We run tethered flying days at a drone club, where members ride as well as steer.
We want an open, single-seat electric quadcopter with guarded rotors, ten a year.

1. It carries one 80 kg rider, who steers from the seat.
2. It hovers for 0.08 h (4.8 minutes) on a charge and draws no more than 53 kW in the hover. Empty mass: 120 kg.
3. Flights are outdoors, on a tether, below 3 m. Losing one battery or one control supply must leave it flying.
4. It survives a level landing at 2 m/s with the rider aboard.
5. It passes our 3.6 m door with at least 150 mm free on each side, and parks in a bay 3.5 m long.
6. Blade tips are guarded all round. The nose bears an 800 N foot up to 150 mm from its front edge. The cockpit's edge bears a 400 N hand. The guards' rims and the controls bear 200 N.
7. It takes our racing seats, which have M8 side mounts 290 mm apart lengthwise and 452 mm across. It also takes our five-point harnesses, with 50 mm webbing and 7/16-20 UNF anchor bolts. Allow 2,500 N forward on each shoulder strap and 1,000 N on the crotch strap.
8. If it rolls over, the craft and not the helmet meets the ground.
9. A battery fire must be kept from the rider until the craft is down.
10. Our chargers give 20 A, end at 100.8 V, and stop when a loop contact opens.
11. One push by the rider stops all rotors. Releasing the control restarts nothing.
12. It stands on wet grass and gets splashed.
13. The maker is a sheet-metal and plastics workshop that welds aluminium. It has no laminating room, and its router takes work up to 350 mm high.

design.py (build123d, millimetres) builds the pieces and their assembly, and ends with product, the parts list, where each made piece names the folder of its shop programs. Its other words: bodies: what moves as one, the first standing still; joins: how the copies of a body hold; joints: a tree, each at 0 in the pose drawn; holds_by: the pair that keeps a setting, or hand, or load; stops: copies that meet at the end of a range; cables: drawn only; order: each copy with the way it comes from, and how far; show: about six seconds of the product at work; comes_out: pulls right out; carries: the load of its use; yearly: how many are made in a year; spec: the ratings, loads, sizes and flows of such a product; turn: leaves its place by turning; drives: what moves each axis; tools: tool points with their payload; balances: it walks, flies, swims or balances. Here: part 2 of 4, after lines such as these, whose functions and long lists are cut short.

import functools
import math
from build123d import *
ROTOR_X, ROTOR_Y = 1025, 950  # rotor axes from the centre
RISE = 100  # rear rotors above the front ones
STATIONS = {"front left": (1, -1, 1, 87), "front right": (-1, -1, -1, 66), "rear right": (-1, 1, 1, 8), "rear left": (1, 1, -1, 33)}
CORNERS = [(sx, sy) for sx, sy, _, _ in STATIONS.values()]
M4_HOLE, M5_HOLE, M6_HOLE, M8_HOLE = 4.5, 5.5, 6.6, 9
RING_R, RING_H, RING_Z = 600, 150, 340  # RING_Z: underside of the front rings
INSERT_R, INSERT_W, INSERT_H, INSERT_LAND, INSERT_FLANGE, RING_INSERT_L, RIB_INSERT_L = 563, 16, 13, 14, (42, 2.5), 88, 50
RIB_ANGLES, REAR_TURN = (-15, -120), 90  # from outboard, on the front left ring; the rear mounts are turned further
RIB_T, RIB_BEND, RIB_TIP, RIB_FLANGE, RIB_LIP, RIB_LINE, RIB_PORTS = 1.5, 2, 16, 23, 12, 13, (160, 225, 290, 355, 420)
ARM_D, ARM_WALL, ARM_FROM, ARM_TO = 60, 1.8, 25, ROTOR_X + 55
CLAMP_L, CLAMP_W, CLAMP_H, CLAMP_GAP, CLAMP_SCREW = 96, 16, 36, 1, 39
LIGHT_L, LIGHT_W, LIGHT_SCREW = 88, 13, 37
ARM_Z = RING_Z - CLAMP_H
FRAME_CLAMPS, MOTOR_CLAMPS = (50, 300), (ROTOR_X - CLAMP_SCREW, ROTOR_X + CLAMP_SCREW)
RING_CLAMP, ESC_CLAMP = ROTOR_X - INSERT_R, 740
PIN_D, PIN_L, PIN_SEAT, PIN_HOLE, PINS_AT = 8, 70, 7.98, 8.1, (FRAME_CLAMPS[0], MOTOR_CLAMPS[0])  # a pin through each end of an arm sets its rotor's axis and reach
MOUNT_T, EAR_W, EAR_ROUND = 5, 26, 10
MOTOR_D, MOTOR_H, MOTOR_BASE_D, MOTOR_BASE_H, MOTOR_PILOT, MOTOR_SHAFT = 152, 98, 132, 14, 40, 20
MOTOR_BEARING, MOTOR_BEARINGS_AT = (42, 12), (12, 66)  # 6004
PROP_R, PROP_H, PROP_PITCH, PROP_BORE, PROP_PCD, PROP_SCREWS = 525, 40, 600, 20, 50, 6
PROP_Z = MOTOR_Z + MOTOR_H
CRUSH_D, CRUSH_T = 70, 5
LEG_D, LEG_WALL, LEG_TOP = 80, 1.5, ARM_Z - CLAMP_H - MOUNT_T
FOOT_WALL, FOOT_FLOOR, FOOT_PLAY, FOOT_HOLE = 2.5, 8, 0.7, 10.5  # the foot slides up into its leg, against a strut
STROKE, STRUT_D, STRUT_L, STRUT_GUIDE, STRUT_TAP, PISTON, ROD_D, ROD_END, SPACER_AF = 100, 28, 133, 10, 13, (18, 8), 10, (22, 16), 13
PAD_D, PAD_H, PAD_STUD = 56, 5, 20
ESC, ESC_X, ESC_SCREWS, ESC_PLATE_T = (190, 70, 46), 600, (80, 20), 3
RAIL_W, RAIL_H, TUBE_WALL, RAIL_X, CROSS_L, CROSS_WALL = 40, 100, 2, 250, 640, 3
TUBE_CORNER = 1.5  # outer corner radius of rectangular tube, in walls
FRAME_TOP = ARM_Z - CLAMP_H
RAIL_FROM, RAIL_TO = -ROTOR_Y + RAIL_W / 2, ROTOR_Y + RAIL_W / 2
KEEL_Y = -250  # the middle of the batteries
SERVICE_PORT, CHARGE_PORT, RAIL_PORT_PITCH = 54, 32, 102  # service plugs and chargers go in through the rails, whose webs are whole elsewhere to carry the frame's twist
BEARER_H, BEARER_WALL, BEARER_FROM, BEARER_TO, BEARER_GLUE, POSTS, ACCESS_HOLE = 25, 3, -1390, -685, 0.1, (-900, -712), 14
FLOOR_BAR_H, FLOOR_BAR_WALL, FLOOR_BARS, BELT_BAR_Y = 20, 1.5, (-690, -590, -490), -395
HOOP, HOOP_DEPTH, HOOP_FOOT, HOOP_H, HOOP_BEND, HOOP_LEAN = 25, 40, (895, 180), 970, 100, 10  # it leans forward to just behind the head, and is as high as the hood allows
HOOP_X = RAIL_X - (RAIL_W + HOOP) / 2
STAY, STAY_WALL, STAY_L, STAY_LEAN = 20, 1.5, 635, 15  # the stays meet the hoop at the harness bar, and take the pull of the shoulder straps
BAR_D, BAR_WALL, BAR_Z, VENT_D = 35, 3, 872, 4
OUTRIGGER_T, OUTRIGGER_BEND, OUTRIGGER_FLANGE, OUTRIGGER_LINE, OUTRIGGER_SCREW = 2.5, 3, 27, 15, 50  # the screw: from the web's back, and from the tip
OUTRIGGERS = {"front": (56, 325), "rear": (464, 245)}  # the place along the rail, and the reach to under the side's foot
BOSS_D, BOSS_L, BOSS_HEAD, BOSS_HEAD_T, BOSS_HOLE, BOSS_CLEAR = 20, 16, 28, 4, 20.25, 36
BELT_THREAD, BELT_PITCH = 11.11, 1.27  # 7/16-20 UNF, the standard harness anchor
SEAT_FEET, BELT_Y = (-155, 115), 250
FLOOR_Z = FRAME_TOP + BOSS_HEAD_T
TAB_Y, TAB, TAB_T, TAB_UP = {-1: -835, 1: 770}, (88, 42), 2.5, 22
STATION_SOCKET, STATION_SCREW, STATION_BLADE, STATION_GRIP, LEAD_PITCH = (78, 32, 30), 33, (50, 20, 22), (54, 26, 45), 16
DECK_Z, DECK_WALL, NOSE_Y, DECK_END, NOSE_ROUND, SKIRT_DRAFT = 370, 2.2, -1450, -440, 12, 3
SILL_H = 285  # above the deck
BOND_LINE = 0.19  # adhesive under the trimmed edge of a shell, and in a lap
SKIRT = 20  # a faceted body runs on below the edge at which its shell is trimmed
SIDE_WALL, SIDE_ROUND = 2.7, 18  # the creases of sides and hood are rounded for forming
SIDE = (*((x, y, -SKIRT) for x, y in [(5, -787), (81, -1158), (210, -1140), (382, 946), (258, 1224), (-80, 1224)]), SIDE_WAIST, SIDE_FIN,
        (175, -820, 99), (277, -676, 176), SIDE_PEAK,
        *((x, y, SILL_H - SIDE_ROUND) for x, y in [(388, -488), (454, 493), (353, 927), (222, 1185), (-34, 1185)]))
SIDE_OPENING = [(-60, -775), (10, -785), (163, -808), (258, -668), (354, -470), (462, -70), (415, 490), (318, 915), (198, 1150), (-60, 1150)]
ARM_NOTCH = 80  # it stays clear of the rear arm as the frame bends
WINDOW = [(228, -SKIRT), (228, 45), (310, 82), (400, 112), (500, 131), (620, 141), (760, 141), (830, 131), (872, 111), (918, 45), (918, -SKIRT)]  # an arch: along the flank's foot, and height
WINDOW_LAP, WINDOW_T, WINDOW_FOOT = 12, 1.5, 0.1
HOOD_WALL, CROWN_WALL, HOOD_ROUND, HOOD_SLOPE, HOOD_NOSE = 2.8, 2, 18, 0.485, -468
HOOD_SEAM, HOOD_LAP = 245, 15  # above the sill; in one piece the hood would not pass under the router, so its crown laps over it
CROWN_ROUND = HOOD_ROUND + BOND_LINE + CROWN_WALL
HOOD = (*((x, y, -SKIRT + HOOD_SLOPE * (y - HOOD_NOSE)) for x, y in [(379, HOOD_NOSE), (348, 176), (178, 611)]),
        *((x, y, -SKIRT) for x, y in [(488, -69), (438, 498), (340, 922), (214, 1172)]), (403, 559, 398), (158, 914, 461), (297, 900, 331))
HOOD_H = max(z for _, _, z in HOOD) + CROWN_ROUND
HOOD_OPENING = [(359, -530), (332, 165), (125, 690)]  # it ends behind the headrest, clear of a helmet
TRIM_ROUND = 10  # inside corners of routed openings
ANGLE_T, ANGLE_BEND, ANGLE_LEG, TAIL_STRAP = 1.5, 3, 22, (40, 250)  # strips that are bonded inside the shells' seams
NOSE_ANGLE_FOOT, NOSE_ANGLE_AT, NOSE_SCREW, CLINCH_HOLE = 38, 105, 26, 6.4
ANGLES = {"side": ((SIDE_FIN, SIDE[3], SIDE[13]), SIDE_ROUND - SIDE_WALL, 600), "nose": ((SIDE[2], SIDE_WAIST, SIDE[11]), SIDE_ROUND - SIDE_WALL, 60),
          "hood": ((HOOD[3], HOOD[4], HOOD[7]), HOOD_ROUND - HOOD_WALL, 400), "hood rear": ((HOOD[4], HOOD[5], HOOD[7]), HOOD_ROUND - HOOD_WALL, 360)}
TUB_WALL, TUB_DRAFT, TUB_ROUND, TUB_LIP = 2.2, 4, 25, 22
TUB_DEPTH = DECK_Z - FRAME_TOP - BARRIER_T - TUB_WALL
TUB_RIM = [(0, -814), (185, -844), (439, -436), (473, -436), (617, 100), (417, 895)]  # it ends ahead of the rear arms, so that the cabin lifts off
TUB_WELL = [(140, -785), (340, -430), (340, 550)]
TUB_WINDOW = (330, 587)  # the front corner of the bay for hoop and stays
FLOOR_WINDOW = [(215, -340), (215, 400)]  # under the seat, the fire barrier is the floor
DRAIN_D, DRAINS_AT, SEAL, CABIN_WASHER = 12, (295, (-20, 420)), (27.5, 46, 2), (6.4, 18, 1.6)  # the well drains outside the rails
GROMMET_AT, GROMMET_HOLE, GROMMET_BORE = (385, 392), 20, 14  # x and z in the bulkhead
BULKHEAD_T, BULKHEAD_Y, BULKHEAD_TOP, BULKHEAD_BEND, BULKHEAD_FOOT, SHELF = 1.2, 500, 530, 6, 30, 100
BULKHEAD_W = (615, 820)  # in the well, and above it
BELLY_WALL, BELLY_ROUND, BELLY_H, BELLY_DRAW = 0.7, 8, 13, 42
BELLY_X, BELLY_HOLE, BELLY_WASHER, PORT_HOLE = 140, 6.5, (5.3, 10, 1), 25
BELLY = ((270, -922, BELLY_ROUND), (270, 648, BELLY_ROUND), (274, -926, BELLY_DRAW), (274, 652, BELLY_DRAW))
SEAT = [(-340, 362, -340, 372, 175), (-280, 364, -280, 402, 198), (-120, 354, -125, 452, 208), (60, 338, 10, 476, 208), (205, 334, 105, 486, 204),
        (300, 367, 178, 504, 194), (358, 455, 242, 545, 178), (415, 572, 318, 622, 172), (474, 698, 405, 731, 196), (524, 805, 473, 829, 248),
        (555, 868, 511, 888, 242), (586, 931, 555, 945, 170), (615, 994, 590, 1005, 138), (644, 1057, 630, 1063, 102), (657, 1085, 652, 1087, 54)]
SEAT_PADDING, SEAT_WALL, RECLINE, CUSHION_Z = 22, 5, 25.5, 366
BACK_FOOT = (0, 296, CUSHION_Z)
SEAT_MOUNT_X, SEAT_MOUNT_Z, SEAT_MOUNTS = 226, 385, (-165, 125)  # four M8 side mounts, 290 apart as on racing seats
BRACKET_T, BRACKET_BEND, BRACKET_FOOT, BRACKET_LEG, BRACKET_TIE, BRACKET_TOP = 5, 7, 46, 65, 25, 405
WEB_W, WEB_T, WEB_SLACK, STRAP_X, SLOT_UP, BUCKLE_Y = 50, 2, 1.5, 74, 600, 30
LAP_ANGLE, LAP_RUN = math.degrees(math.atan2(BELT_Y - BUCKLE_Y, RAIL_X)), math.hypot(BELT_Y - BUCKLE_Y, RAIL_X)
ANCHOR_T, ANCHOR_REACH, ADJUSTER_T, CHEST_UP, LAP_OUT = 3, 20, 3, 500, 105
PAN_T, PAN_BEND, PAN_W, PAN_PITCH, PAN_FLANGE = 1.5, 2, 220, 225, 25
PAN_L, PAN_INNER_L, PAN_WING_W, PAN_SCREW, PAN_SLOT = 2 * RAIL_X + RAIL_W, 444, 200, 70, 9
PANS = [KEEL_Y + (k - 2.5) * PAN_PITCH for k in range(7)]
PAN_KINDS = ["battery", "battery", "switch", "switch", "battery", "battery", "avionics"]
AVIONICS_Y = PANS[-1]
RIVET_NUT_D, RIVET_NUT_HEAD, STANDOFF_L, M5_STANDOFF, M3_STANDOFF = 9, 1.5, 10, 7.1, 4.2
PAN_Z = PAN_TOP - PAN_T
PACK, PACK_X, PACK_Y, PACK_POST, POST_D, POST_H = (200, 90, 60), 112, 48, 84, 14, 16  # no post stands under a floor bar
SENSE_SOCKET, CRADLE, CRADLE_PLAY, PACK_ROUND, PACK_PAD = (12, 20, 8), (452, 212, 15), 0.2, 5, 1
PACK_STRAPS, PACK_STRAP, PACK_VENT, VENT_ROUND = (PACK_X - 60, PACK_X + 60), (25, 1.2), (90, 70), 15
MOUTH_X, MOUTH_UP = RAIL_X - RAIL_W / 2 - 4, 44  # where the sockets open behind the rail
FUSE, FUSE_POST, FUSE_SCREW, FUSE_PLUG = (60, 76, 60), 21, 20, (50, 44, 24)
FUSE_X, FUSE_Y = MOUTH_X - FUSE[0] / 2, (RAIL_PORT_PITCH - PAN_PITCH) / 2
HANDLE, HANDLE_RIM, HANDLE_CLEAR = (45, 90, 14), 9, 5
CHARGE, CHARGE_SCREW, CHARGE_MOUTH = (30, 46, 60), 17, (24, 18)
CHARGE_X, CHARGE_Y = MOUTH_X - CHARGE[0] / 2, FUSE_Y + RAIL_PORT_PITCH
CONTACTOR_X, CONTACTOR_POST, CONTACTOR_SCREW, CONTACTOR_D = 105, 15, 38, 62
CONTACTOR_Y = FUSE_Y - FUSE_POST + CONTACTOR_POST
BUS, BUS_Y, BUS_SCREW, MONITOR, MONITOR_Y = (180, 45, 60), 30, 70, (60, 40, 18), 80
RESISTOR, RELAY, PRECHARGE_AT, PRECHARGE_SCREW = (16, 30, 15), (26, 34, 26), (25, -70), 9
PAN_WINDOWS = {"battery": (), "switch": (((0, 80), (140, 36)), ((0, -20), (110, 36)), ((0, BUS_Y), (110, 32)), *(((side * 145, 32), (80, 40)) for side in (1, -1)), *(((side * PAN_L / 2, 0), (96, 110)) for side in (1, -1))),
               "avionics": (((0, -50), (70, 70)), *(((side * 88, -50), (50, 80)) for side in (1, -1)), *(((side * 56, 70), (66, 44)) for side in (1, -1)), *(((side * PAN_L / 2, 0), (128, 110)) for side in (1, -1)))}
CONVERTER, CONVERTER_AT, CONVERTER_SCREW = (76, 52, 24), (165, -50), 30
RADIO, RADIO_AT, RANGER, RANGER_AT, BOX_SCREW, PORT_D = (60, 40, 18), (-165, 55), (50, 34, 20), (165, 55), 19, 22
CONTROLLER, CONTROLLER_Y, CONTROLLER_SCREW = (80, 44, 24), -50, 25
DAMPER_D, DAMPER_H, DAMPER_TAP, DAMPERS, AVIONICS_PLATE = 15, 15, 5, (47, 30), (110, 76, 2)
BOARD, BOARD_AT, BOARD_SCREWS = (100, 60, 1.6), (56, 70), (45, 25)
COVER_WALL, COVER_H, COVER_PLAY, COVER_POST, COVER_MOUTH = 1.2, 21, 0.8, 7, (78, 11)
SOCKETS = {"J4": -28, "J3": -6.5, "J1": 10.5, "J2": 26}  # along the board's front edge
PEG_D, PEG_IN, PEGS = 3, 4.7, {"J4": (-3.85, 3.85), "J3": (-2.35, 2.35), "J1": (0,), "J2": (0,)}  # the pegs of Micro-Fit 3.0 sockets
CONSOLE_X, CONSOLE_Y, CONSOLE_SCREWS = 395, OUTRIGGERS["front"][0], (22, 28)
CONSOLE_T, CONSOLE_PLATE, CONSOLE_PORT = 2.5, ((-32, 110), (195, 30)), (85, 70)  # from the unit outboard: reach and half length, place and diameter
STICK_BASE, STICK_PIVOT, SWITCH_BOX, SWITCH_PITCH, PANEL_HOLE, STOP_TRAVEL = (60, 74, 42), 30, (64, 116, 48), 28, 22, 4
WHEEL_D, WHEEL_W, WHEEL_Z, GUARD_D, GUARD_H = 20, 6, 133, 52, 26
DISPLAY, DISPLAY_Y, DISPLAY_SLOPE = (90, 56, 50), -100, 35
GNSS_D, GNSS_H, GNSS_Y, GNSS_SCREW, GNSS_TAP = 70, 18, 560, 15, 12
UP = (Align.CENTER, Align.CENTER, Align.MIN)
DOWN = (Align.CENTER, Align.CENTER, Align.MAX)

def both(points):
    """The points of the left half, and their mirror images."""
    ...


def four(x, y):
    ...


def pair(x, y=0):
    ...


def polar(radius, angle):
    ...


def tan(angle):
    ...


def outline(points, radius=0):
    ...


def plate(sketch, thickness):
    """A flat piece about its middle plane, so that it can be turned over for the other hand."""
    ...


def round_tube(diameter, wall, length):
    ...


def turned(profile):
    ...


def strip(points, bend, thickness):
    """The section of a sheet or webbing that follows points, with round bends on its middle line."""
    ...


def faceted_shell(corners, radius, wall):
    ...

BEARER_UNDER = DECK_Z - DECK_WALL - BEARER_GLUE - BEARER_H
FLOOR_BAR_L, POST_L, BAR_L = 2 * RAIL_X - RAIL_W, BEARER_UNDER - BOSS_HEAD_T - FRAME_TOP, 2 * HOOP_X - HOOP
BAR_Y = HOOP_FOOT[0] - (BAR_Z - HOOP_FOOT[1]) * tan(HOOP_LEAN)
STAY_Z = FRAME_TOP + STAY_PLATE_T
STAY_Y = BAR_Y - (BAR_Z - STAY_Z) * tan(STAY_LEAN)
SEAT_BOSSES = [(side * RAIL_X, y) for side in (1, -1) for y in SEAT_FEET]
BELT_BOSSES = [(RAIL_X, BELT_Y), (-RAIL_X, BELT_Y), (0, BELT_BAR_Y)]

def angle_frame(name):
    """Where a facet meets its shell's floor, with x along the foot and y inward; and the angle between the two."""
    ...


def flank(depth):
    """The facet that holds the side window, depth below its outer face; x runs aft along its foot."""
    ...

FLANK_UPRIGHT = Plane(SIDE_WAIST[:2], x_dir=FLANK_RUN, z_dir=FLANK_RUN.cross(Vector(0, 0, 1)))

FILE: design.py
@functools.cache
def make_side_left():
    with BuildPart() as part:
        add(faceted_shell(SIDE, SIDE_ROUND, SIDE_WALL))
        split(bisect_by=Plane.XY)
        split(bisect_by=Plane.YZ)
        extrude(outline(SIDE_OPENING, TRIM_ROUND), amount=2 * SILL_H, both=True, mode=Mode.SUBTRACT)
        extrude(FLANK_UPRIGHT * outline(WINDOW[::-1]), amount=2 * SKIRT, both=True, mode=Mode.SUBTRACT)
        with Locations((RAIL_X, ROTOR_Y, 0)):
            Box(2 * RAIL_X, ARM_NOTCH, 2 * ARM_NOTCH, mode=Mode.SUBTRACT)
    return part.part


def make_side_right():
    with BuildPart() as part:
        add(mirror(make_side_left(), Plane.YZ, mode=Mode.PRIVATE))
    return part.part


def make_side_window():
    facet = flank(SIDE_WALL)
    up_the_flank = lambda z: (z - facet.origin.Z) / facet.y_dir.Z
    with BuildSketch() as sketch:
        add(outline([(along, up_the_flank(z)) for along, z in WINDOW[::-1]]))
        offset(amount=WINDOW_LAP, kind=Kind.INTERSECTION)
        split(bisect_by=Plane.XZ.offset(-up_the_flank(WINDOW_FOOT)), keep=Keep.BOTTOM)
    return plate(sketch.sketch, WINDOW_T)


def hood_band(radius, wall, low, high):
    with BuildPart() as part:
        add(faceted_shell(both(HOOD), radius, wall))
        split(bisect_by=Plane.XY.offset(low))
        split(bisect_by=Plane.XY.offset(high), keep=Keep.BOTTOM)
        extrude(outline(both(HOOD_OPENING), TRIM_ROUND), amount=2 * HOOD_H, both=True, mode=Mode.SUBTRACT)
    return part.part


def make_hood():
    return hood_band(HOOD_ROUND, HOOD_WALL, 0, HOOD_SEAM + HOOD_LAP)


def make_hood_crown():
    return hood_band(CROWN_ROUND, CROWN_WALL, HOOD_SEAM, 2 * HOOD_H)


def bonding_angle(name, foot=ANGLE_LEG):
    """One leg lies on the floor and one against the shell, so that the seam between them is lapped."""
    lean, middle = angle_frame(name)[1], ANGLE_T / 2
    tip = Vector(polar(ANGLE_LEG, lean)) + Vector(polar(middle, lean - 90))
    with BuildPart() as part:
        section = strip([(foot, middle), (middle / tan(lean / 2), middle), (tip.X, tip.Y)], ANGLE_BEND + middle, ANGLE_T)
        extrude(Plane.YZ * section, amount=ANGLES[name][2] / 2, both=True)
    return part.part


def make_side_angle():
    return bonding_angle("side")


def make_hood_angle():
    return bonding_angle("hood")


def make_hood_rear_angle():
    return bonding_angle("hood rear")


def make_nose_angle():
    """A screw from under the deck holds it down."""
    with BuildPart() as part:
        add(bonding_angle("nose", NOSE_ANGLE_FOOT))
        with Locations((0, NOSE_SCREW)):
            Hole(CLINCH_HOLE / 2)
    return part.part


def make_tail_strap():
    with BuildSketch() as sketch:
        RectangleRounded(*TAIL_STRAP, 5)
    return plate(sketch.sketch, ANGLE_T)


def tub_body(grow):
    """The air in the cockpit's well and above its flange, or that grown into the tub."""
    with BuildPart() as part:
        with BuildSketch(Plane.XY.offset(-grow)):
            add(outline(both(TUB_WELL), 40))
            if grow:
                offset(amount=grow * (1 - tan(TUB_DRAFT)))
        extrude(amount=TUB_DEPTH, dir=(0, 0, -1), taper=TUB_DRAFT)
        fillet(part.edges().group_by(Axis.Z)[0], TUB_ROUND + grow)
        with Locations((0, (TUB_RIM[1][1] + TUB_RIM[-1][1]) / 2, -grow)):
            Box(1300 - grow, 1820 - grow, SKIRT, align=UP)
        fillet([e for e in part.edges() if abs(e.center().Z + grow) < 0.01 and abs(e.center().X) < RING_R and abs(e.center().Y) < 800], TUB_LIP - grow)
    return part.part


CONSOLE_HOLES = [(side * CONSOLE_X + x, CONSOLE_Y + y) for side in (1, -1) for x, y in four(*CONSOLE_SCREWS)]
DISPLAY_HOLES = [(CONSOLE_X + x, DISPLAY_Y) for x, _ in pair(BOX_SCREW)]
CABIN_SCREWS = [(side * (RAIL_X + RAIL_W / 2 + reach - OUTRIGGER_SCREW), y) for y, reach in OUTRIGGERS.values() for side in (1, -1)]
DRAINS = [(side * DRAINS_AT[0], y) for side in (1, -1) for y in DRAINS_AT[1]]


def tub_outline():
    with BuildSketch() as sketch:
        add(outline(both([*TUB_RIM, (TUB_WINDOW[0], TUB_RIM[-1][1]), TUB_WINDOW])))
        fillet([v for v in sketch.vertices() if v.X], TRIM_ROUND)
        add(outline(both(FLOOR_WINDOW), 2 * TRIM_ROUND), mode=Mode.SUBTRACT)
        for centres, diameter in ((SEAT_BOSSES + BELT_BOSSES, BOSS_CLEAR), (DRAINS, DRAIN_D), (CABIN_SCREWS, M6_HOLE), (CONSOLE_HOLES + DISPLAY_HOLES, M4_HOLE)):
            with Locations(*centres):
                Circle(diameter / 2, mode=Mode.SUBTRACT)
    return sketch.sketch


def make_tub():
    with BuildPart() as part:
        add(tub_body(TUB_WALL))
        add(tub_body(0), mode=Mode.SUBTRACT)
        extrude(tub_outline(), amount=2 * TUB_DEPTH, both=True, mode=Mode.INTERSECT)
    return part.part


def make_console_plate():
    """Between the tub's flange and the front outrigger, it takes a hand's force on stick or stop button into the frame."""
    with BuildSketch() as sketch:
        add(outline([*((x, -y) for x, y in CONSOLE_PLATE), *CONSOLE_PLATE[::-1]], TRIM_ROUND))
        with Locations((CONSOLE_PORT[0], 0)):
            Circle(CONSOLE_PORT[1] / 2, mode=Mode.SUBTRACT)
        with Locations(*four(*CONSOLE_SCREWS)):
            Circle(M4_HOLE / 2, mode=Mode.SUBTRACT)
        with Locations((CABIN_SCREWS[0][0] - CONSOLE_X, 0)):
            Circle(M6_HOLE / 2, mode=Mode.SUBTRACT)
    return plate(sketch.sketch, CONSOLE_T)


TUB_FLOOR = DECK_Z - TUB_DEPTH
BULKHEAD_H, BULKHEAD_STEP = BULKHEAD_TOP - TUB_FLOOR, TUB_DEPTH + 2


def make_bulkhead():
    with BuildPart() as part:
        middle = BULKHEAD_T / 2
        section = strip([(-BULKHEAD_FOOT, middle), (0, middle), (0, BULKHEAD_H - middle), (SHELF, BULKHEAD_H - middle)], BULKHEAD_BEND + middle, BULKHEAD_T)
        extrude(Plane.YZ * section, amount=BULKHEAD_W[1] / 2, both=True)
        with Locations(*((side * (BULKHEAD_W[0] / 2 + RAIL_X), 0, BULKHEAD_STEP) for side in (1, -1))):
            Box(2 * RAIL_X, 2 * SHELF, BULKHEAD_H, align=DOWN, mode=Mode.SUBTRACT)
        with Locations(*((side * GROMMET_AT[0], 0, GROMMET_AT[1] - TUB_FLOOR) for side in (1, -1))):
            Cylinder(GROMMET_HOLE / 2, 2 * BULKHEAD_T, rotation=(90, 0, 0), mode=Mode.SUBTRACT)
        with Locations(*((x, GNSS_Y - BULKHEAD_Y) for x, _ in pair(GNSS_SCREW))):
            Hole(M5_HOLE / 2)
    return part.part


BELLY_SCREWS = [(side * BELLY_X, y) for y in PANS for side in (1, -1)]
PAN_SCREWS = [(x, pan_y + y) for pan_y in PANS for x, y in four(RAIL_X, PAN_SCREW)]
BELLY_PORT = (RANGER_AT[0], AVIONICS_Y + RANGER_AT[1])


def make_belly():
    """A splash cover under the pans; it carries nothing."""
    with BuildPart() as part:
        add(faceted_shell(both(BELLY), BELLY_ROUND, BELLY_WALL))
        split(bisect_by=Plane.XY.offset(BELLY_H), keep=Keep.BOTTOM)
        for centres, diameter in ((BELLY_SCREWS, BELLY_HOLE), ([BELLY_PORT], PORT_HOLE)):
            with Locations(*centres):
                Cylinder(diameter / 2, 10, mode=Mode.SUBTRACT)
    return part.part


# ================================================================ seat and harness
def seat_layer(front, back, reach):
    """A layer of the bucket between two depths behind the face that the rider sits on, out to reach of its rim."""
    sections = []
    for y, z, rim_y, rim_z, half in SEAT:
        rise = Vector(0, rim_y - y, rim_z - z)

        def point(u, depth):
            slope = 4 * rise.length * u ** 3 / half
            return Vector(half * u + depth * slope / math.hypot(1, slope), y, z) + rise * u ** 4 - rise.normalized() * (depth / math.hypot(1, slope))

        def rim(u):
            middle = point(u, (front + back) / 2)
            return Edge.make_three_point_arc(point(u, front), middle + (point(1.01 * u, (front + back) / 2) - middle).normalized() * 0.45 * (back - front), point(u, back))

        face, rear = (Edge.make_spline([point(reach * k / 5, depth) for k in range(-5, 6)], parameters=list(range(11))) for depth in (front, back))
        sections.append(Wire([face, rim(reach), rear, rim(-reach)]))
    return Solid.make_loft(sections)


BACKREST = Plane(BACK_FOOT, x_dir=(1, 0, 0), z_dir=(0, *polar(1, 180 - RECLINE)))
LAP_PLANES = [Plane((0, BUCKLE_Y, 0), x_dir=(*polar(1, angle), 0), z_dir=(*polar(1, angle - 90), 0)) for angle in (LAP_ANGLE, 180 - LAP_ANGLE)]


def belt_slots():
    with BuildPart() as part:
        with BuildSketch(BACKREST):
            with Locations((STRAP_X, SLOT_UP), (-STRAP_X, SLOT_UP)):
                RectangleRounded(WEB_W + 16, 56, 14)
        extrude(amount=80, both=True)
        for plane in LAP_PLANES:
            with BuildSketch(Plane(plane.from_local_coords((175, 420)), x_dir=plane.z_dir, z_dir=plane.x_dir)):
                RectangleRounded(WEB_W + 16, 76, 14)
            extrude(amount=170)
    return part.part


def make_seat_shell():
    with BuildPart() as part:
        add(seat_layer(SEAT_PADDING - 1, SEAT_PADDING + SEAT_WALL - 1, 0.97))
        mounts = [Location((side * SEAT_MOUNT_X, y, SEAT_MOUNT_Z), (0, -side * 90, 0)) for side in (1, -1) for y in SEAT_MOUNTS]
        with Locations(*mounts):
            Cylinder(14, 42, align=UP)
            Cylinder(8 / 2, 20, align=UP, mode=Mode.SUBTRACT)
        add(belt_slots(), mode=Mode.SUBTRACT)
    return part.part


def make_seat_padding():
    with BuildPart() as pads:
        with Locations((0, 135, CUSHION_Z)):
            Box(330, 340, 50, align=DOWN)
        with Locations((108, -188, CUSHION_Z + 20), (-108, -188, CUSHION_Z + 20)):
            Box(160, 285, 52, align=DOWN)
        fillet(pads.edges(), 18)
    with BuildPart() as back:
        with Locations(BACKREST.location * Pos(0, 285)):
            Box(240, 530, 34, align=DOWN)
        fillet(back.edges(), 14)
    with BuildPart() as part:
        add([pads.part, back.part])
        add(seat_layer(SEAT_PADDING / 2, 4 * SEAT_PADDING, 0.99), mode=Mode.SUBTRACT)
        add(seat_layer(0, SEAT_PADDING, 1))
        add(belt_slots(), mode=Mode.SUBTRACT)
    return part.part


BRACKET_Y, BRACKET_H = sum(SEAT_FEET) / 2, BRACKET_TOP - FLOOR_Z
BRACKET_MOUNT, BRACKET_SCREW = (SEAT_MOUNTS[1] - SEAT_MOUNTS[0]) / 2, (SEAT_FEET[1] - SEAT_FEET[0]) / 2


BRACKET_L, BRACKET_HOLES = 2 * BRACKET_MOUNT + BRACKET_LEG, [(RAIL_X - SEAT_MOUNT_X, side * BRACKET_SCREW) for side in (1, -1)]


def bracket_web():
    """The upright of a seat bracket, from its feet (y = 0) up: a leg under each side mount, and a tie between them."""
    with BuildSketch() as sketch:
        Rectangle(BRACKET_L, BRACKET_H, align=(Align.CENTER, Align.MIN))
        fillet(sketch.vertices().group_by(Axis.Y)[-1], 20)
        RectangleRounded(BRACKET_L - 2 * BRACKET_LEG, 2 * (BRACKET_H - BRACKET_TIE), 20, mode=Mode.SUBTRACT)
        with Locations(*((side * BRACKET_MOUNT, SEAT_MOUNT_Z - FLOOR_Z) for side in (1, -1))):
            Circle(M8_HOLE / 2, mode=Mode.SUBTRACT)
    return sketch.sketch


def make_seat_bracket():
    with BuildPart() as part:
        middle = BRACKET_T / 2
        section = strip([(middle, BRACKET_H), (middle, middle), (BRACKET_FOOT, middle)], BRACKET_BEND + middle, BRACKET_T)
        extrude(Plane.XZ * section, amount=BRACKET_L / 2, both=True)
        extrude(Plane.YZ * bracket_web(), amount=2 * BRACKET_FOOT, both=True, mode=Mode.INTERSECT)
        with Locations(*BRACKET_HOLES):
            Hole(M8_HOLE / 2)
    return part.part


WEB_Z, BAR_TOP = CUSHION_Z + WEB_T / 2, BAR_Z + BAR_D / 2 + WEB_T / 2
BELT_END = ANCHOR_REACH + ANCHOR_T + WEB_T / 2


def make_harness_webbing():
    """Two shoulder straps from the harness bar, two lap straps and a crotch strap."""
    fold = BACK_FOOT[1] - WEB_T / 2 * tan((90 - RECLINE) / 2)
    shoulder = strip([(250, WEB_Z), (fold, WEB_Z), (fold + (BAR_TOP - WEB_Z) * tan(RECLINE), BAR_TOP), (BAR_Y, BAR_TOP)], 12, WEB_T)
    lap = strip([(0, WEB_Z), (150, WEB_Z), (275, 430), (LAP_RUN + BELT_END, 410), (LAP_RUN + BELT_END, FLOOR_Z + 12)], 12, WEB_T)
    crotch = strip([(BUCKLE_Y, WEB_Z), (BELT_BAR_Y + BELT_END, WEB_Z), (BELT_BAR_Y + BELT_END, FLOOR_Z + 12)], 12, WEB_T)
    with BuildPart() as part:
        for side in (1, -1):
            plane = Plane.YZ.offset(side * STRAP_X)
            extrude(plane * shoulder, amount=WEB_W / 2, both=True)
            with BuildSketch(plane):
                with Locations((BAR_Y - WEB_SLACK, BAR_Z)):
                    Circle(BAR_D / 2 + WEB_SLACK + WEB_T)
            extrude(amount=WEB_W / 2, both=True)
            with BuildSketch(Plane.XY.offset(CUSHION_Z)):
                Polygon((-WEB_W / 2, BUCKLE_Y), (WEB_W / 2, BUCKLE_Y), (side * STRAP_X + WEB_W / 2, 250), (side * STRAP_X - WEB_W / 2, 250), align=None)
            extrude(amount=WEB_T)
        with Locations((0, BAR_Y - WEB_SLACK, BAR_Z)):
            Cylinder(BAR_D / 2 + WEB_SLACK, BAR_L, rotation=(0, 90, 0), mode=Mode.SUBTRACT)
        for plane in LAP_PLANES:
            extrude(plane * lap, amount=WEB_W / 2, both=True)
        extrude(Plane.YZ * crotch, amount=WEB_W / 2, both=True)
    return part.part


def make_harness_buckle():
    with BuildPart() as part:
        Cylinder(36, 16, align=UP)
        fillet(part.edges().group_by(Axis.Z)[-1], 4)
        with Locations((0, 0, 16)):
            Box(62, 14, 8, align=UP)
    return part.part


def make_harness_adjuster():
    with BuildSketch() as sketch:
        RectangleRounded(WEB_W + 4, 62, 6)
        with Locations((0, 14), (0, -14)):
            SlotOverall(WEB_W - 6, 5, mode=Mode.SUBTRACT)
    return plate(sketch.sketch, ADJUSTER_T)


def make_harness_anchor():
    with BuildPart() as part:
        middle = ANCHOR_T / 2
        extrude(Plane.XZ * strip([(-16, middle), (ANCHOR_REACH + middle, middle), (ANCHOR_REACH + middle, 45)], 4.5, ANCHOR_T), amount=WEB_W / 2, both=True)
        Hole(11.5 / 2)
    return part.part


# ================================================================ pans and plates in the keel
def pan_holes(kind):
    """The holes in the floor of a pan."""
    rounds = [(pair(BELLY_X), M5_STANDOFF)]
    if kind == "switch":
        rounds += [(SWITCH_SCREWS, M4_HOLE)]
    if kind == "avionics":
        rounds += [(AVIONICS_SCREWS + DAMPERS_AT, M4_HOLE), (BOARD_POSTS, M3_STANDOFF), ([RANGER_AT], PORT_D + 1)]
    with BuildSketch() as sketch:
        for centres, diameter in rounds:
            with Locations(*centres):
                Circle(diameter / 2)
        with Locations(*four(RAIL_X, PAN_SCREW)):
            SlotOverall(PAN_SLOT, M6_HOLE)
        for centre, size in PAN_WINDOWS[kind]:
            with Locations(centre):
                RectangleRounded(*size, 15)
        if kind == "battery":
            with Locations(*STRAP_SLOTS):
                SlotOverall(PACK_STRAP[0] + 5, 4)
            with Locations(*four(PACK_X, PACK_Y)):
                RectangleRounded(*PACK_VENT, VENT_ROUND)
    return sketch.sketch


STRAP_SLOTS = [p for x in PACK_STRAPS for p in four(x, PACK_Y + PACK[1] / 2 + 1.5)]
SWITCH_SCREWS = [*((x, BUS_Y) for x, _ in pair(BUS_SCREW)),
                 *((side * x + way * across, y + way * along) for side in (1, -1) for way in (1, -1)
                   for x, y, across, along in ((FUSE_X, FUSE_Y, 0, FUSE_SCREW), (CHARGE_X, CHARGE_Y, 0, CHARGE_SCREW), (CONTACTOR_X, CONTACTOR_Y, CONTACTOR_SCREW, 0),
                                               (PACK_X, MONITOR_Y, BOX_SCREW, 0), (*PRECHARGE_AT, 0, PRECHARGE_SCREW)))]
CONVERTERS, BOARDS = ([(side * x, y) for side in (1, -1)] for x, y in (CONVERTER_AT, BOARD_AT))

AVIONICS_SCREWS = [(x + way * spread, y) for (x, y), spread in ((CONVERTERS[0], CONVERTER_SCREW), (CONVERTERS[1], CONVERTER_SCREW), (RADIO_AT, BOX_SCREW), (RANGER_AT, BOX_SCREW)) for way in (1, -1)]
DAMPERS_AT = [(x, CONTROLLER_Y + y) for x, y in four(*DAMPERS)]
BOARD_POSTS = [(board_x + x, board_y + y) for board_x, board_y in BOARDS for x, y in four(*BOARD_SCREWS)]


def pan(kind):
    """A sheet that hangs under both rails; its two flanges stand up between them as beams."""
    with BuildPart() as part:
        middle, flange = PAN_T / 2, PAN_W / 2 - PAN_T / 2
        section = strip([(-flange, PAN_FLANGE), (-flange, middle), (flange, middle), (flange, PAN_FLANGE)], PAN_BEND + middle, PAN_T)
        extrude(Plane.YZ * section, amount=PAN_INNER_L / 2, both=True)
        with BuildSketch():
            RectangleRounded(PAN_L, PAN_WING_W, 8)
        extrude(amount=PAN_T)
        extrude(pan_holes(kind), amount=2 * PAN_T, both=True, mode=Mode.SUBTRACT)
    return part.part


def make_battery_pan():
    return pan("battery")


def make_switch_pan():
    return pan("switch")


def make_avionics_pan():
    return pan("avionics")


def make_pack_cradle():
    """Rigid foam, bonded into a pan. Its pockets hold four packs against sliding; the straps only keep them down."""
    with BuildSketch() as sketch:
        RectangleRounded(*CRADLE[:2], 5)
        with Locations(*four(PACK_X, PACK_Y)):
            RectangleRounded(PACK[0] + CRADLE_PLAY, PACK[1] + CRADLE_PLAY, PACK_ROUND - 1, mode=Mode.SUBTRACT)
        with Locations(*STRAP_SLOTS):
            Rectangle(PACK_STRAP[0] + 5, 5, mode=Mode.SUBTRACT)
    return plate(sketch.sketch, CRADLE[2])


def make_pack_pad():
    """Lines a pocket's floor, so that no pack chafes on metal."""
    with BuildSketch() as sketch:
        RectangleRounded(*PACK[:2], PACK_ROUND)
        RectangleRounded(*PACK_VENT, VENT_ROUND, mode=Mode.SUBTRACT)
    return plate(sketch.sketch, PACK_PAD)


def make_avionics_plate():
    with BuildSketch() as sketch:
        RectangleRounded(*AVIONICS_PLATE[:2], 8)
        with Locations(*four(*DAMPERS), (CONTROLLER_SCREW, 0), (-CONTROLLER_SCREW, 0)):
            Circle(M4_HOLE / 2, mode=Mode.SUBTRACT)
    return plate(sketch.sketch, AVIONICS_PLATE[2])


def make_safety_board():
    with BuildPart() as part:
        with BuildSketch():
            Rectangle(*BOARD[:2])
            with Locations(*four(*BOARD_SCREWS)):
                Circle(3.2 / 2, mode=Mode.SUBTRACT)
            with Locations(*((x + peg, PEG_IN - BOARD[1] / 2) for name, x in SOCKETS.items() for peg in PEGS[name])):
                Circle(PEG_D / 2, mode=Mode.SUBTRACT)
        extrude(amount=BOARD[2])
    return part.part


def make_board_cover():
    """Stands on the board by four posts, with its skirt round the board's edge and a mouth for the plugs."""
    inside = [side + 2 * COVER_PLAY for side in BOARD[:2]]
    with BuildPart() as part:
        with BuildSketch(Plane.XY.offset(-BOARD[2])):
            RectangleRounded(*(side + 2 * COVER_WALL for side in inside), COVER_WALL + COVER_PLAY)
        extrude(amount=COVER_H + BOARD[2])
        offset(amount=-COVER_WALL, openings=part.faces().sort_by(Axis.Z)[0])
        with Locations((0, -BOARD[1] / 2, COVER_MOUTH[1])):
            Box(COVER_MOUTH[0], 10, COVER_H, align=DOWN, mode=Mode.SUBTRACT)
        with Locations(*four(*BOARD_SCREWS)):
            Cylinder(COVER_POST / 2, COVER_H, align=UP)
            Hole(3.4 / 2)
    return part.part


# ================================================================ bought units
TAPPED = 9  # depth of the M4 holes in the units' bases
HOUSING_R, STACK_R, STACK_Z, STACK_H, MOTOR_TAP, PROP_TAP = 27, 67, 18, 56, 13, 19
YOKE_R, YOKE_T, MAGNET_T, CARRIER_RIBS, CARRIER_T = 36, 6, 4, 6, 5  # the stator's ring sits on ribs, with cooling air between them


def make_motor_base():
    bore, top = MOTOR_BEARING[0] / 2, MOTOR_BEARINGS_AT[1] + MOTOR_BEARING[1]
    low, high = MOTOR_BEARINGS_AT[0] + MOTOR_BEARING[1], MOTOR_BEARINGS_AT[1]
    with BuildPart() as part:
        add(turned([(0, -4), (MOTOR_PILOT / 2 - 0.5, -4), (MOTOR_PILOT / 2, -3.5), (MOTOR_PILOT / 2, 0), (MOTOR_BASE_D / 2, 0), (MOTOR_BASE_D / 2, MOTOR_BASE_H), (HOUSING_R, MOTOR_BASE_H),
                    (HOUSING_R, top), (bore, top), (bore, high), (bore - 3, high), (bore - 3, low), (bore, low), (bore, 4), (0, 4)]))
        with BuildSketch(Plane.XY.offset(MOTOR_BASE_H)):
            with PolarLocations(YOKE_R, CARRIER_RIBS):
                Rectangle(2 * (YOKE_R - HOUSING_R + 1), CARRIER_T)
            Circle(YOKE_R, mode=Mode.INTERSECT)
        extrude(amount=STACK_Z + STACK_H - MOTOR_BASE_H)
        with Locations(*four(CLAMP_SCREW, CLAMP_SCREW)):
            Cylinder(8 / 2, MOTOR_TAP, align=UP, mode=Mode.SUBTRACT)
    return part.part


def make_motor_stator():
    with BuildPart() as part:
        with BuildSketch(Plane.XY.offset(STACK_Z)):
            Circle(YOKE_R + YOKE_T)
            with PolarLocations(STACK_R - 14, 24):
                Rectangle(27.5, 9)
            Circle(YOKE_R, mode=Mode.SUBTRACT)
        extrude(amount=STACK_H)
    return part.part


def make_motor_bearing():
    return round_tube(MOTOR_BEARING[0], (MOTOR_BEARING[0] - MOTOR_SHAFT) / 2 - 0.02, MOTOR_BEARING[1])


def make_motor_magnets():
    return round_tube(MOTOR_D - 8, MAGNET_T, STACK_H)


def make_motor_bell():
    r, shaft, rim = MOTOR_D / 2, MOTOR_SHAFT / 2, MOTOR_BASE_H + 3
    low, top = MOTOR_BEARINGS_AT[0] - 0.05, MOTOR_BEARINGS_AT[1] + MOTOR_BEARING[1] + 0.05
    with BuildPart() as part:
        add(turned([(0, 6), (shaft + 3, 6), (shaft + 3, low), (shaft, low), (shaft, top), (shaft + 3, top), (shaft + 3, top + 0.6), (34, top + 0.6), (40, MOTOR_H - 10), (r - 4, top + 1), (r - 4, rim), (r, rim),
                    (r, top + 2), (r - 4, top + 7), (42, MOTOR_H - 3), (39, MOTOR_H), (PROP_BORE / 2, MOTOR_H), (PROP_BORE / 2, MOTOR_H + 11), (PROP_BORE / 2 - 1, MOTOR_H + 12), (0, MOTOR_H + 12)]))
        with BuildSketch(Plane.XY.offset(top)):
            with PolarLocations(56, 9):
                RectangleRounded(20, 24, 6)
        extrude(amount=MOTOR_H - top, mode=Mode.SUBTRACT)
        with Locations((0, 0, MOTOR_H)):
            with PolarLocations(PROP_PCD / 2, PROP_SCREWS):
                Cylinder(6 / 2, PROP_TAP, align=DOWN, mode=Mode.SUBTRACT)
    return part.part


def case(size, screws, radius=3):
    """The case of a small unit, with tapped holes in its base."""
    with BuildPart() as part:
        Box(*size, align=UP)
        fillet(part.edges().filter_by(Axis.Z), radius)
        with Locations(*screws):
            Cylinder(4 / 2, TAPPED, align=UP, mode=Mode.SUBTRACT)
    return part.part


def make_speed_controller():
    """It hangs with its base up; the fins stand in the downwash."""
    with BuildPart() as part:
        add(case(ESC, four(*ESC_SCREWS)))
        with Locations((0, ESC[1] / 2), (0, -ESC[1] / 2)):
            with GridLocations(10, 1, 15, 1):
                Box(6, 14, ESC[2], align=UP, mode=Mode.SUBTRACT)
    return part.part


def posts(height, centres):
    with BuildPart() as part:
        with Locations(*((x, y, height) for x, y in centres)):
            Cylinder(POST_D / 2, POST_H, align=UP)
    return part.part


def make_battery_pack():
    with BuildPart() as part:
        Box(*PACK, align=UP)
        fillet(part.edges().filter_by(Axis.Z), PACK_ROUND)
        add(posts(PACK[2], pair(PACK_POST)))
        with Locations((0, 0, PACK[2])):
            Box(*SENSE_SOCKET, align=UP)
    return part.part


def make_pack_strap():
    with BuildPart() as part:
        with BuildSketch(Plane.YZ):
            inside = (2 * PACK_Y + PACK[1], PACK[2] + PACK_PAD + PAN_T)
            with Locations((0, inside[1] / 2)):
                RectangleRounded(*(v + 2 * PACK_STRAP[1] for v in inside), PACK_STRAP[1])
                Rectangle(*inside, mode=Mode.SUBTRACT)
        extrude(amount=PACK_STRAP[0] / 2, both=True)
    return part.part


def make_service_socket():
    with BuildPart() as part:
        add(case(FUSE, pair(0, FUSE_SCREW), 6))
        add(posts(FUSE[2], pair(0, FUSE_POST)))
        with Locations(((FUSE[0] - FUSE_PLUG[0]) / 2, 0, MOUTH_UP)):
            Box(*(v + 0.1 for v in FUSE_PLUG), mode=Mode.SUBTRACT)
    return part.part


FUSE_NECK = RAIL_X + RAIL_W / 2 + HANDLE_CLEAR - MOUTH_X


def make_service_plug():
    """It holds the string's fuse. From the socket's mouth its neck runs through the rail to a loop that takes three gloved fingers."""
    with BuildPart() as part:
        with Locations(((FUSE_NECK - FUSE_PLUG[0]) / 2, 0)):
            Box(FUSE_PLUG[0] + FUSE_NECK, *FUSE_PLUG[1:])
        with BuildSketch():
            with Locations((FUSE_NECK + HANDLE[0] / 2, 0)):
                RectangleRounded(*HANDLE[:2], HANDLE_RIM + 5)
                RectangleRounded(*(side - 2 * HANDLE_RIM for side in HANDLE[:2]), 5, mode=Mode.SUBTRACT)
        extrude(amount=HANDLE[2] / 2, both=True)
    return part.part


def make_charge_socket():
    with BuildPart() as part:
        add(case(CHARGE, pair(0, CHARGE_SCREW)))
        with Locations((CHARGE[0] / 2, 0, MOUTH_UP)):
            Cylinder(CHARGE_MOUTH[0] / 2, 2 * CHARGE_MOUTH[1], rotation=(0, 90, 0), mode=Mode.SUBTRACT)
    return part.part


def make_charge_cap():
    r = CHARGE_PORT / 2
    with BuildPart() as part:
        add(turned([(0, 2), (r + 4, 2), (r + 4, 0), (r, 0), (r, -TUBE_WALL), (r + 0.6, -TUBE_WALL), (r - 0.5, -TUBE_WALL - 2), (r - 2.5, -TUBE_WALL - 2), (r - 2.5, 0), (0, 0)]))
        Box(30, 3, 16, align=UP)
    return part.part


def make_contactor():
    with BuildPart() as part:
        add(case((2 * CONTACTOR_SCREW + 14, 26, 12), pair(CONTACTOR_SCREW), 8))
        Cylinder(CONTACTOR_D / 2, PACK[2], align=UP)
        add(posts(PACK[2], pair(0, CONTACTOR_POST)))
    return part.part


def make_bus_block():
    return case(BUS, pair(BUS_SCREW))


def make_string_monitor():
    return case(MONITOR, pair(BOX_SCREW))


def make_precharge_resistor():
    return case(RESISTOR, pair(0, PRECHARGE_SCREW), 2)


def make_precharge_relay():
    return case(RELAY, pair(0, PRECHARGE_SCREW), 2)


def blade(play):
    """The section of a station's plug; one corner is cut off, so that it goes in one way only."""
    with BuildSketch(mode=Mode.PRIVATE) as sketch:
        Rectangle(*(side + play for side in STATION_BLADE[:2]))
        chamfer(sketch.vertices().sort_by(Axis((0, 0, 0), (1, 1, 0)))[-1], 6)
    return sketch.sketch


def make_station_socket():
    with BuildPart() as part:
        add(case(STATION_SOCKET, pair(STATION_SCREW)))
        extrude(blade(0.1), amount=STATION_BLADE[2], dir=(0, 0, 1), mode=Mode.SUBTRACT)
    return part.part


def make_station_plug():
    with BuildPart() as part:
        with Locations((0, 0, -TAB_T - 1)):
            Box(*STATION_GRIP, align=DOWN)
        fillet(part.edges().filter_by(Axis.Z), 4)
        extrude(Plane.XY.offset(-TAB_T - 1) * blade(0), amount=STATION_BLADE[2] + TAB_T + 1, dir=(0, 0, 1))
    return part.part


def make_display():
    """Its screen slopes down toward the rider."""
    with BuildPart() as part:
        add(case(DISPLAY, pair(BOX_SCREW)))
        split(bisect_by=Plane((0, -DISPLAY[1] / 4, DISPLAY[2]), z_dir=(0, *polar(1, 90 - DISPLAY_SLOPE))), keep=Keep.BOTTOM)
    return part.part


def make_converter():
    return case(CONVERTER, pair(CONVERTER_SCREW))


def make_radio():
    return case(RADIO, pair(BOX_SCREW))


def make_range_sensor():
    with BuildPart() as part:
        add(case(RANGER, pair(BOX_SCREW)))
        Cylinder(PORT_D / 2, STANDOFF_L, align=DOWN)
    return part.part


def make_flight_controller():
    with BuildPart() as part:
        add(case((*CONTROLLER[:2], 16), pair(CONTROLLER_SCREW)))
        Box(38, 38, CONTROLLER[2], align=UP)
    return part.part


def make_damper():
    with BuildPart() as part:
        Cylinder(DAMPER_D / 2, DAMPER_H, align=UP)
        with Locations((0, 0, 0), (0, 0, DAMPER_H)):
            Cylinder(4 / 2, 2 * DAMPER_TAP, mode=Mode.SUBTRACT)
    return part.part


def make_satellite_receiver():
    with BuildPart() as part:
        Cylinder(GNSS_D / 2, GNSS_H, align=UP)
        fillet(part.edges().group_by(Axis.Z)[-1], 8)
        with Locations(*pair(GNSS_SCREW)):
            Cylinder(5 / 2, GNSS_TAP, align=UP, mode=Mode.SUBTRACT)
    return part.part


def make_stick_base():
    with BuildPart() as part:
        add(case(STICK_BASE, four(*CONSOLE_SCREWS), 6))
        with Locations((0, 0, STICK_PIVOT)):
            Sphere(16.1, mode=Mode.SUBTRACT)
    return part.part


def make_stick_grip():
    with BuildPart() as part:
        Sphere(16)
        Cylinder(5, 35, align=UP)
        with BuildSketch(Plane.XZ):
            with BuildLine():
                Spline((22, 30), (15, 45), (17, 80), (16, 105), (19, 125), (0, 140), tangents=[(-1, 1), (-1, 0)])
                Polyline((0, 140), (0, 30), (22, 30))
            make_face()
        revolve(axis=Axis.Z)
        with Locations((0, 0, WHEEL_Z)):
            Cylinder(WHEEL_D / 2 + 0.1, WHEEL_W + 0.2, rotation=(0, 90, 0), mode=Mode.SUBTRACT)
    return part.part


def make_climb_wheel():
    with BuildPart() as part:
        Cylinder(WHEEL_D / 2, WHEEL_W, rotation=(0, 90, 0))
        Box(WHEEL_W, 4, WHEEL_D / 2 + 3, align=UP)
    return part.part


def make_switch_box():
    """Collars keep an elbow off the stop button and the key."""
    with BuildPart() as part:
        add(case(SWITCH_BOX, four(*CONSOLE_SCREWS), 6))
        with Locations(*((x, y, SWITCH_BOX[2]) for x, y in pair(0, SWITCH_PITCH))):
            add(round_tube(GUARD_D, 3, GUARD_H))
        for y, travel in ((SWITCH_PITCH, STOP_TRAVEL), (-SWITCH_PITCH, 0.1)):
            with Locations((0, y, SWITCH_BOX[2])):
                Cylinder(PANEL_HOLE / 2 + 0.05, 20, align=DOWN, mode=Mode.SUBTRACT)
            with Locations((0, y, SWITCH_BOX[2] - 20)):
                Cylinder(PANEL_HOLE / 2 + 3.5, 3 + travel, align=DOWN, mode=Mode.SUBTRACT)
    return part.part


def make_stop_button():
    r = PANEL_HOLE / 2
    return turned([(0, -23), (r + 3, -23), (r + 3, -20), (r, -20), (r, 12), (20, 12), (20, 18), (14, 23), (0, 24)])


def make_key():
    r = PANEL_HOLE / 2
    with BuildPart() as part:
        add(turned([(0, -23.05), (r + 3, -23.05), (r + 3, -20.05), (r, -20.05), (r, 8), (0, 8)]))
        with BuildSketch(Plane.XZ):
            with Locations((0, 18)):
                RectangleRounded(22, 26, 6)
        extrude(amount=1.5, both=True)
    return part.part


def make_grommet():
    r, wall = GROMMET_HOLE / 2, BULKHEAD_T
    return turned([(GROMMET_BORE / 2, 2), (r + 3, 2), (r + 3, 0), (r, 0), (r, -wall), (r + 0.6, -wall), (r - 0.5, -wall - 2), (GROMMET_BORE / 2, -wall - 2)])


def make_foot_pad():
    return turned([(0, 0), (PAD_D / 2, 0), (PAD_D / 2, PAD_H), (10 / 2, PAD_H), (10 / 2, PAD_H + PAD_STUD), (0, PAD_H + PAD_STUD)])


ROD_L = LEG_TOP - STRUT_L + STRUT_GUIDE - PAD_H - FOOT_FLOOR  # from its end to the piston


def make_strut_body():
    """It hangs from its upper end; the piston rests on the guide, and meets the head after the stroke."""
    r, bore, rod, guide = STRUT_D / 2, PISTON[0] / 2 + 0.05, ROD_D / 2 + 0.05, STRUT_GUIDE - STRUT_L
    head = guide + PISTON[1] + STROKE
    return turned([(8 / 2, 0), (r, 0), (r, -STRUT_L), (rod, -STRUT_L), (rod, guide), (bore, guide), (bore, head), (0, head), (0, -STRUT_TAP), (8 / 2, -STRUT_TAP)])


def make_strut_rod():
    end, rod, piston = ROD_END[0] / 2, ROD_D / 2, PISTON[0] / 2
    return turned([(10 / 2, 0), (end, 0), (end, ROD_END[1]), (rod, ROD_END[1]), (rod, ROD_L), (piston, ROD_L), (piston, ROD_L + PISTON[1]), (0, ROD_L + PISTON[1]), (0, STRUT_TAP), (10 / 2, STRUT_TAP)])


def make_strut_spacer():
    with BuildPart() as part:
        with BuildSketch():
            RegularPolygon(SPACER_AF / 2, 6, major_radius=False)
        extrude(amount=RISE)
        Cylinder(8 / 2, STRUT_TAP - 2, align=DOWN)
        with Locations((0, 0, RISE)):
            Cylinder(8 / 2, STRUT_TAP, align=DOWN, mode=Mode.SUBTRACT)
    return part.part


def tube_plug(section, wall, depth=12, grip=0.4):
    """Its thin rib is a little larger than the tube's bore, and bends back as the plug is pushed in."""
    with BuildPart() as part:
        for inset, z, height, mode in ((0, 0, 1.5, Mode.ADD), (wall + 1, 0, -depth, Mode.ADD), (wall - grip, 1 - depth, 0.8, Mode.ADD), (wall + 2.2, 0, -depth, Mode.SUBTRACT)):
            with BuildSketch(Plane.XY.offset(z)):
                add(section)
                if inset:
                    offset(amount=-inset)
            extrude(amount=height, mode=mode)
    return part.part


def box_plug(width, height, wall, **sizes):
    return tube_plug(RectangleRounded(width, height, TUBE_CORNER * wall), wall, **sizes)


def make_arm_plug():
    return tube_plug(Circle(ARM_D / 2), ARM_WALL)


def make_cross_tube_plug():
    return box_plug(RAIL_W, RAIL_H, CROSS_WALL)


def make_bearer_plug():
    return box_plug(RAIL_W, BEARER_H, BEARER_WALL, grip=0.15)


def make_stay_plug():
    return box_plug(STAY, STAY, STAY_WALL, grip=0.15)


# ================================================================ standard parts
CAP_HEADS = {3: (5.5, 2.5), 5: (8.5, 4), 6: (10, 5), 8: (13, 6)}  # ISO 4762: head, key
BUTTON_HEADS = {4: (7.6, 2.2, 2.5), 5: (9.5, 2.75, 3), 6: (10.5, 3.3, 4), 8: (14, 4.4, 5)}  # ISO 7380: head, height, key
LOCK_NUTS = {6: (10, 5.2, 7)}  # ISO 7040: flats, hexagon, height
LOCK_WASHERS = {6: (10, 0.7), 8: (13, 0.8)}  # serrated safety washers, pressed flat: outside, thickness
# thread and length of the screws that carry rotors, arms, rings, deck and seat; each has a captive safety washer
LOCKED = {"Propeller": (6, 60), "Rib end": (6, 16), "Arm": (8, 55), "Motor": (8, 95), "Bracket": (6, 55), "Ring": (6, 90), "Deck": (8, 20), "Seat foot": (8, 20), "Seat": (8, 20)}


def screw(thread, length, head, key):
    with BuildPart() as part:
        add(turned([(0, -length), (thread / 2, -length), (thread / 2, 0), *head, (0, head[-1][1])]))
        with BuildSketch(Plane.XY.offset(head[-1][1])):
            RegularPolygon(key / 2, 6, major_radius=False)
        extrude(amount=-0.55 * head[-1][1], mode=Mode.SUBTRACT)
    return part.part


def cap_screw(thread, length):
    head, key = CAP_HEADS[thread]
    return screw(thread, length, [(head / 2, 0), (head / 2, 0.9 * thread), (head / 2 - 0.1 * thread, thread)], key)


def locked_screw(thread, length):
    outside, thickness = LOCK_WASHERS[thread]
    with BuildPart() as part:
        Cylinder(outside / 2, thickness, align=UP)
        with Locations((0, 0, thickness)):
            add(cap_screw(thread, length))
    return part.part


def button_screw(thread, length):
    head, height, key = BUTTON_HEADS[thread]
    return screw(thread, length, [(head / 2, 0), (head / 2, 0.15 * height), (0.45 * head, 0.4 * height), (0.65 * key, height)], key)


def lock_nut(thread):
    flats, hexagon, height = LOCK_NUTS[thread]
    with BuildPart() as part:
        with BuildSketch():
            RegularPolygon(flats / 2, 6, major_radius=False)
        extrude(amount=hexagon)
        Cylinder(0.46 * flats, height, align=UP)
        Hole(thread / 2)
    return part.part


def washer(bore, outside, thickness):
    return round_tube(outside, (outside - bore) / 2, thickness)


def standoff(thread, shank):
    return round_tube(shank, (shank - thread) / 2, STANDOFF_L)


def make_dowel():
    r = PIN_D / 2
    return turned([(0, 0), (r - 0.8, 0), (r, 0.8), (r, PIN_L - 0.8), (r - 0.8, PIN_L), (0, PIN_L)])


def make_spring_pin():
    """As it sits, sprung into its drilled hole."""
    with BuildPart() as part:
        add(round_tube(PIN_HOLE, 1.5, PIN_L))
        chamfer(part.edges().filter_by(GeomType.CIRCLE).group_by(SortBy.RADIUS)[-1], 0.5)
        Box(PIN_HOLE, 1, PIN_L, align=(Align.MIN, Align.CENTER, Align.MIN), mode=Mode.SUBTRACT)
    return part.part


def make_clinch_nut():
    return turned([(5 / 2, -0.9), (CLINCH_HOLE / 2, -0.9), (CLINCH_HOLE / 2, 0), (8.7 / 2, 0), (8.7 / 2, 2), (5 / 2, 2)])


def make_rivet_nut():
    return turned([(6 / 2, -RIVET_NUT_HEAD), (13 / 2, -RIVET_NUT_HEAD), (13 / 2, 0), (RIVET_NUT_D / 2, 0), (RIVET_NUT_D / 2, 12), (6 / 2, 12)])


def make_belt_bolt():
    with BuildPart() as part:
        with BuildSketch():
            RegularPolygon(15.9 / 2, 6, major_radius=False)
        extrude(amount=7)
        Cylinder(BELT_THREAD / 2, 19, align=DOWN)
    return part.part


# ================================================================ where the copies stand
OVER, ABOUT, ALONG_X = Rot(180, 0, 0), Rot(0, 0, 180), Rot(0, 0, -90)
SIDES = [Rot(0, 0, 0), ABOUT]
LIFTS = [RISE * (sy > 0) for _, sy in CORNERS]
ROTORS = [Pos(sx * ROTOR_X, sy * ROTOR_Y, lift) for (sx, sy), lift in zip(CORNERS, LIFTS)]
HANDS = [Rot(0, 90 - 90 * sx, 0) for sx, _ in CORNERS]  # a flat piece is turned over for the other side
TURNS = [REAR_TURN * (sy > 0) for _, sy in CORNERS]
MOUNTS = [hand * Rot(0, 0, turn) for hand, turn in zip(HANDS, TURNS)]
ARMS = [Pos(0, sy * ROTOR_Y, ARM_Z + lift) * Rot(0, 0, 90 - 90 * sx) for (sx, sy), lift in zip(CORNERS, LIFTS)]
SPINS = [rotor * Rot(0, 0, angle) for rotor, (_, _, _, angle) in zip(ROTORS, STATIONS.values())]
BRACKETS = [arm * Pos(ESC_X, 0, -CLAMP_H - ESC_PLATE_T) for arm in ARMS]
PAN_PLACES = [Pos(0, y, PAN_Z) * SIDES[y < KEEL_Y] for y in PANS]
BATTERY_PANS, SWITCH_PANS = ([place for place, kind in zip(PAN_PLACES, PAN_KINDS) if kind == name] for name in ("battery", "switch"))
POCKETS = [place * Pos(x, y, PAN_T) for place in BATTERY_PANS for x, y in four(PACK_X, PACK_Y)]
AVIONICS = PAN_PLACES[-1]
CONTROLLER_Z = PAN_T + DAMPER_H + AVIONICS_PLATE[2]
STICK_AT, SWITCHES_AT = Vector(-CONSOLE_X, CONSOLE_Y, DECK_Z), Vector(CONSOLE_X, CONSOLE_Y, DECK_Z)
WHEEL_AT = STICK_AT + Vector(0, 0, STICK_PIVOT + WHEEL_Z)
KEY_AT, STOP_AT = (SWITCHES_AT + Vector(0, way * SWITCH_PITCH, SWITCH_BOX[2]) for way in (-1, 1))
SEAT_BRACKETS = [Pos(0, BRACKET_Y, FLOOR_Z) * side * Pos(SEAT_MOUNT_X, 0) for side in SIDES]
ANCHORS = [Pos(x, y, FLOOR_Z) * Rot(0, 0, angle) for (x, y), angle in zip(BELT_BOSSES, (LAP_ANGLE, 180 - LAP_ANGLE, 90))]
SPOKES = [rotor * Pos(0, 0, RING_Z) * Rot(0, 0, 90 + sx * (angle + turn - 90)) for rotor, (sx, _), turn in zip(ROTORS, CORNERS, TURNS) for angle in RIB_ANGLES]  # the ribs' lines under the rings
RAILS = [Pos(side * RAIL_X, RAIL_FROM, FRAME_TOP - RAIL_H / 2) for side in (1, -1)]
CROSS_TUBES = [Pos(-CROSS_L / 2, y, FRAME_TOP - RAIL_H / 2 + lift) * ALONG_X for y, lift in ((-ROTOR_Y, 0), (ROTOR_Y, RISE))]
BEARERS = [Pos(side * RAIL_X, BEARER_FROM, BEARER_UNDER + BEARER_H / 2) for side in (1, -1)]
TABS = [Plane((sx * RAIL_X, TAB_Y[sy], FRAME_TOP), x_dir=(0, -sx, 0), z_dir=(-sx, 0, 0)).location for sx, sy in CORNERS]  # z points inboard
STATION_SOCKETS = [place * Pos(0, TAB_UP, TAB_T / 2) for place in TABS]
HOOP_AT = Pos(0, *HOOP_FOOT) * Rot(HOOP_LEAN, 0, 0)
FLANGE_UNDER = DECK_Z - TUB_WALL
OUTRIGGER_Z = {"front": FLANGE_UNDER - CONSOLE_T, "rear": FLANGE_UNDER}
CABIN_NUTS = [Pos(x, y, OUTRIGGER_Z[end] - OUTRIGGER_T) * OVER for (x, y), end in zip(CABIN_SCREWS, sorted(2 * list(OUTRIGGERS)))]
FLANKS = [Pos(side * BOND_LINE / 2, 0, DECK_Z + BOND_LINE) for side in (1, -1)]
SILL_Z = DECK_Z + BOND_LINE + SILL_H
HOOD_Z = SILL_Z + BOND_LINE


def tube_ends(places, length):
    """Both mouths of rectangular tubes, with z pointing out."""
    return [place * end for place in places for end in (Rot(90, 0, 0), Pos(0, length) * Rot(-90, 0, 0))]


CROSS_PLUGS = tube_ends(CROSS_TUBES, CROSS_L)
BEARER_PLUGS = tube_ends(BEARERS, BEARER_TO - BEARER_FROM)
STAYS = [Pos(side * (HOOP_X + (HOOP + STAY) / 2), STAY_Y, STAY_Z) * Rot(90 - STAY_LEAN, 0, 0) for side in (1, -1)]
STAY_PLUGS = tube_ends(STAYS, STAY_L)[1::2]
ARM_PLUGS = [arm * Pos(x, 0) * Rot(0, turn, 0) for arm in ARMS for x, turn in ((ARM_FROM, -90), (ARM_TO, 90))]


def clamp_screws(xs, under, screw=CLAMP_SCREW):
    """Seats for screws that go up into the arms' clamps, through a plate of this thickness."""
    return [arm * Pos(x, side * screw, -CLAMP_H - under) * OVER for arm in ARMS for x in xs for side in (1, -1)]


# the seats of the locked screws, with z pointing out
ARM_SCREWS, MOTOR_SCREWS = clamp_screws(FRAME_CLAMPS, 0), clamp_screws(MOTOR_CLAMPS, MOUNT_T)
BRACKET_SCREWS, RING_SCREWS = (clamp_screws([x], ESC_PLATE_T, LIGHT_SCREW) for x in (ESC_CLAMP, RING_CLAMP))
RIB_END_SCREWS = [spoke * Pos(INSERT_R, 0, -RIB_T) * OVER for spoke in SPOKES]
PROPELLER_SCREWS = [spin * Pos(*polar(PROP_PCD / 2, 360 * k / PROP_SCREWS), PROP_Z + PROP_H + CRUSH_T) for spin in SPINS for k in range(PROP_SCREWS)]
SEAT_FOOT_SCREWS = [Pos(x, y, FLOOR_Z + BRACKET_T) for x, y in SEAT_BOSSES]
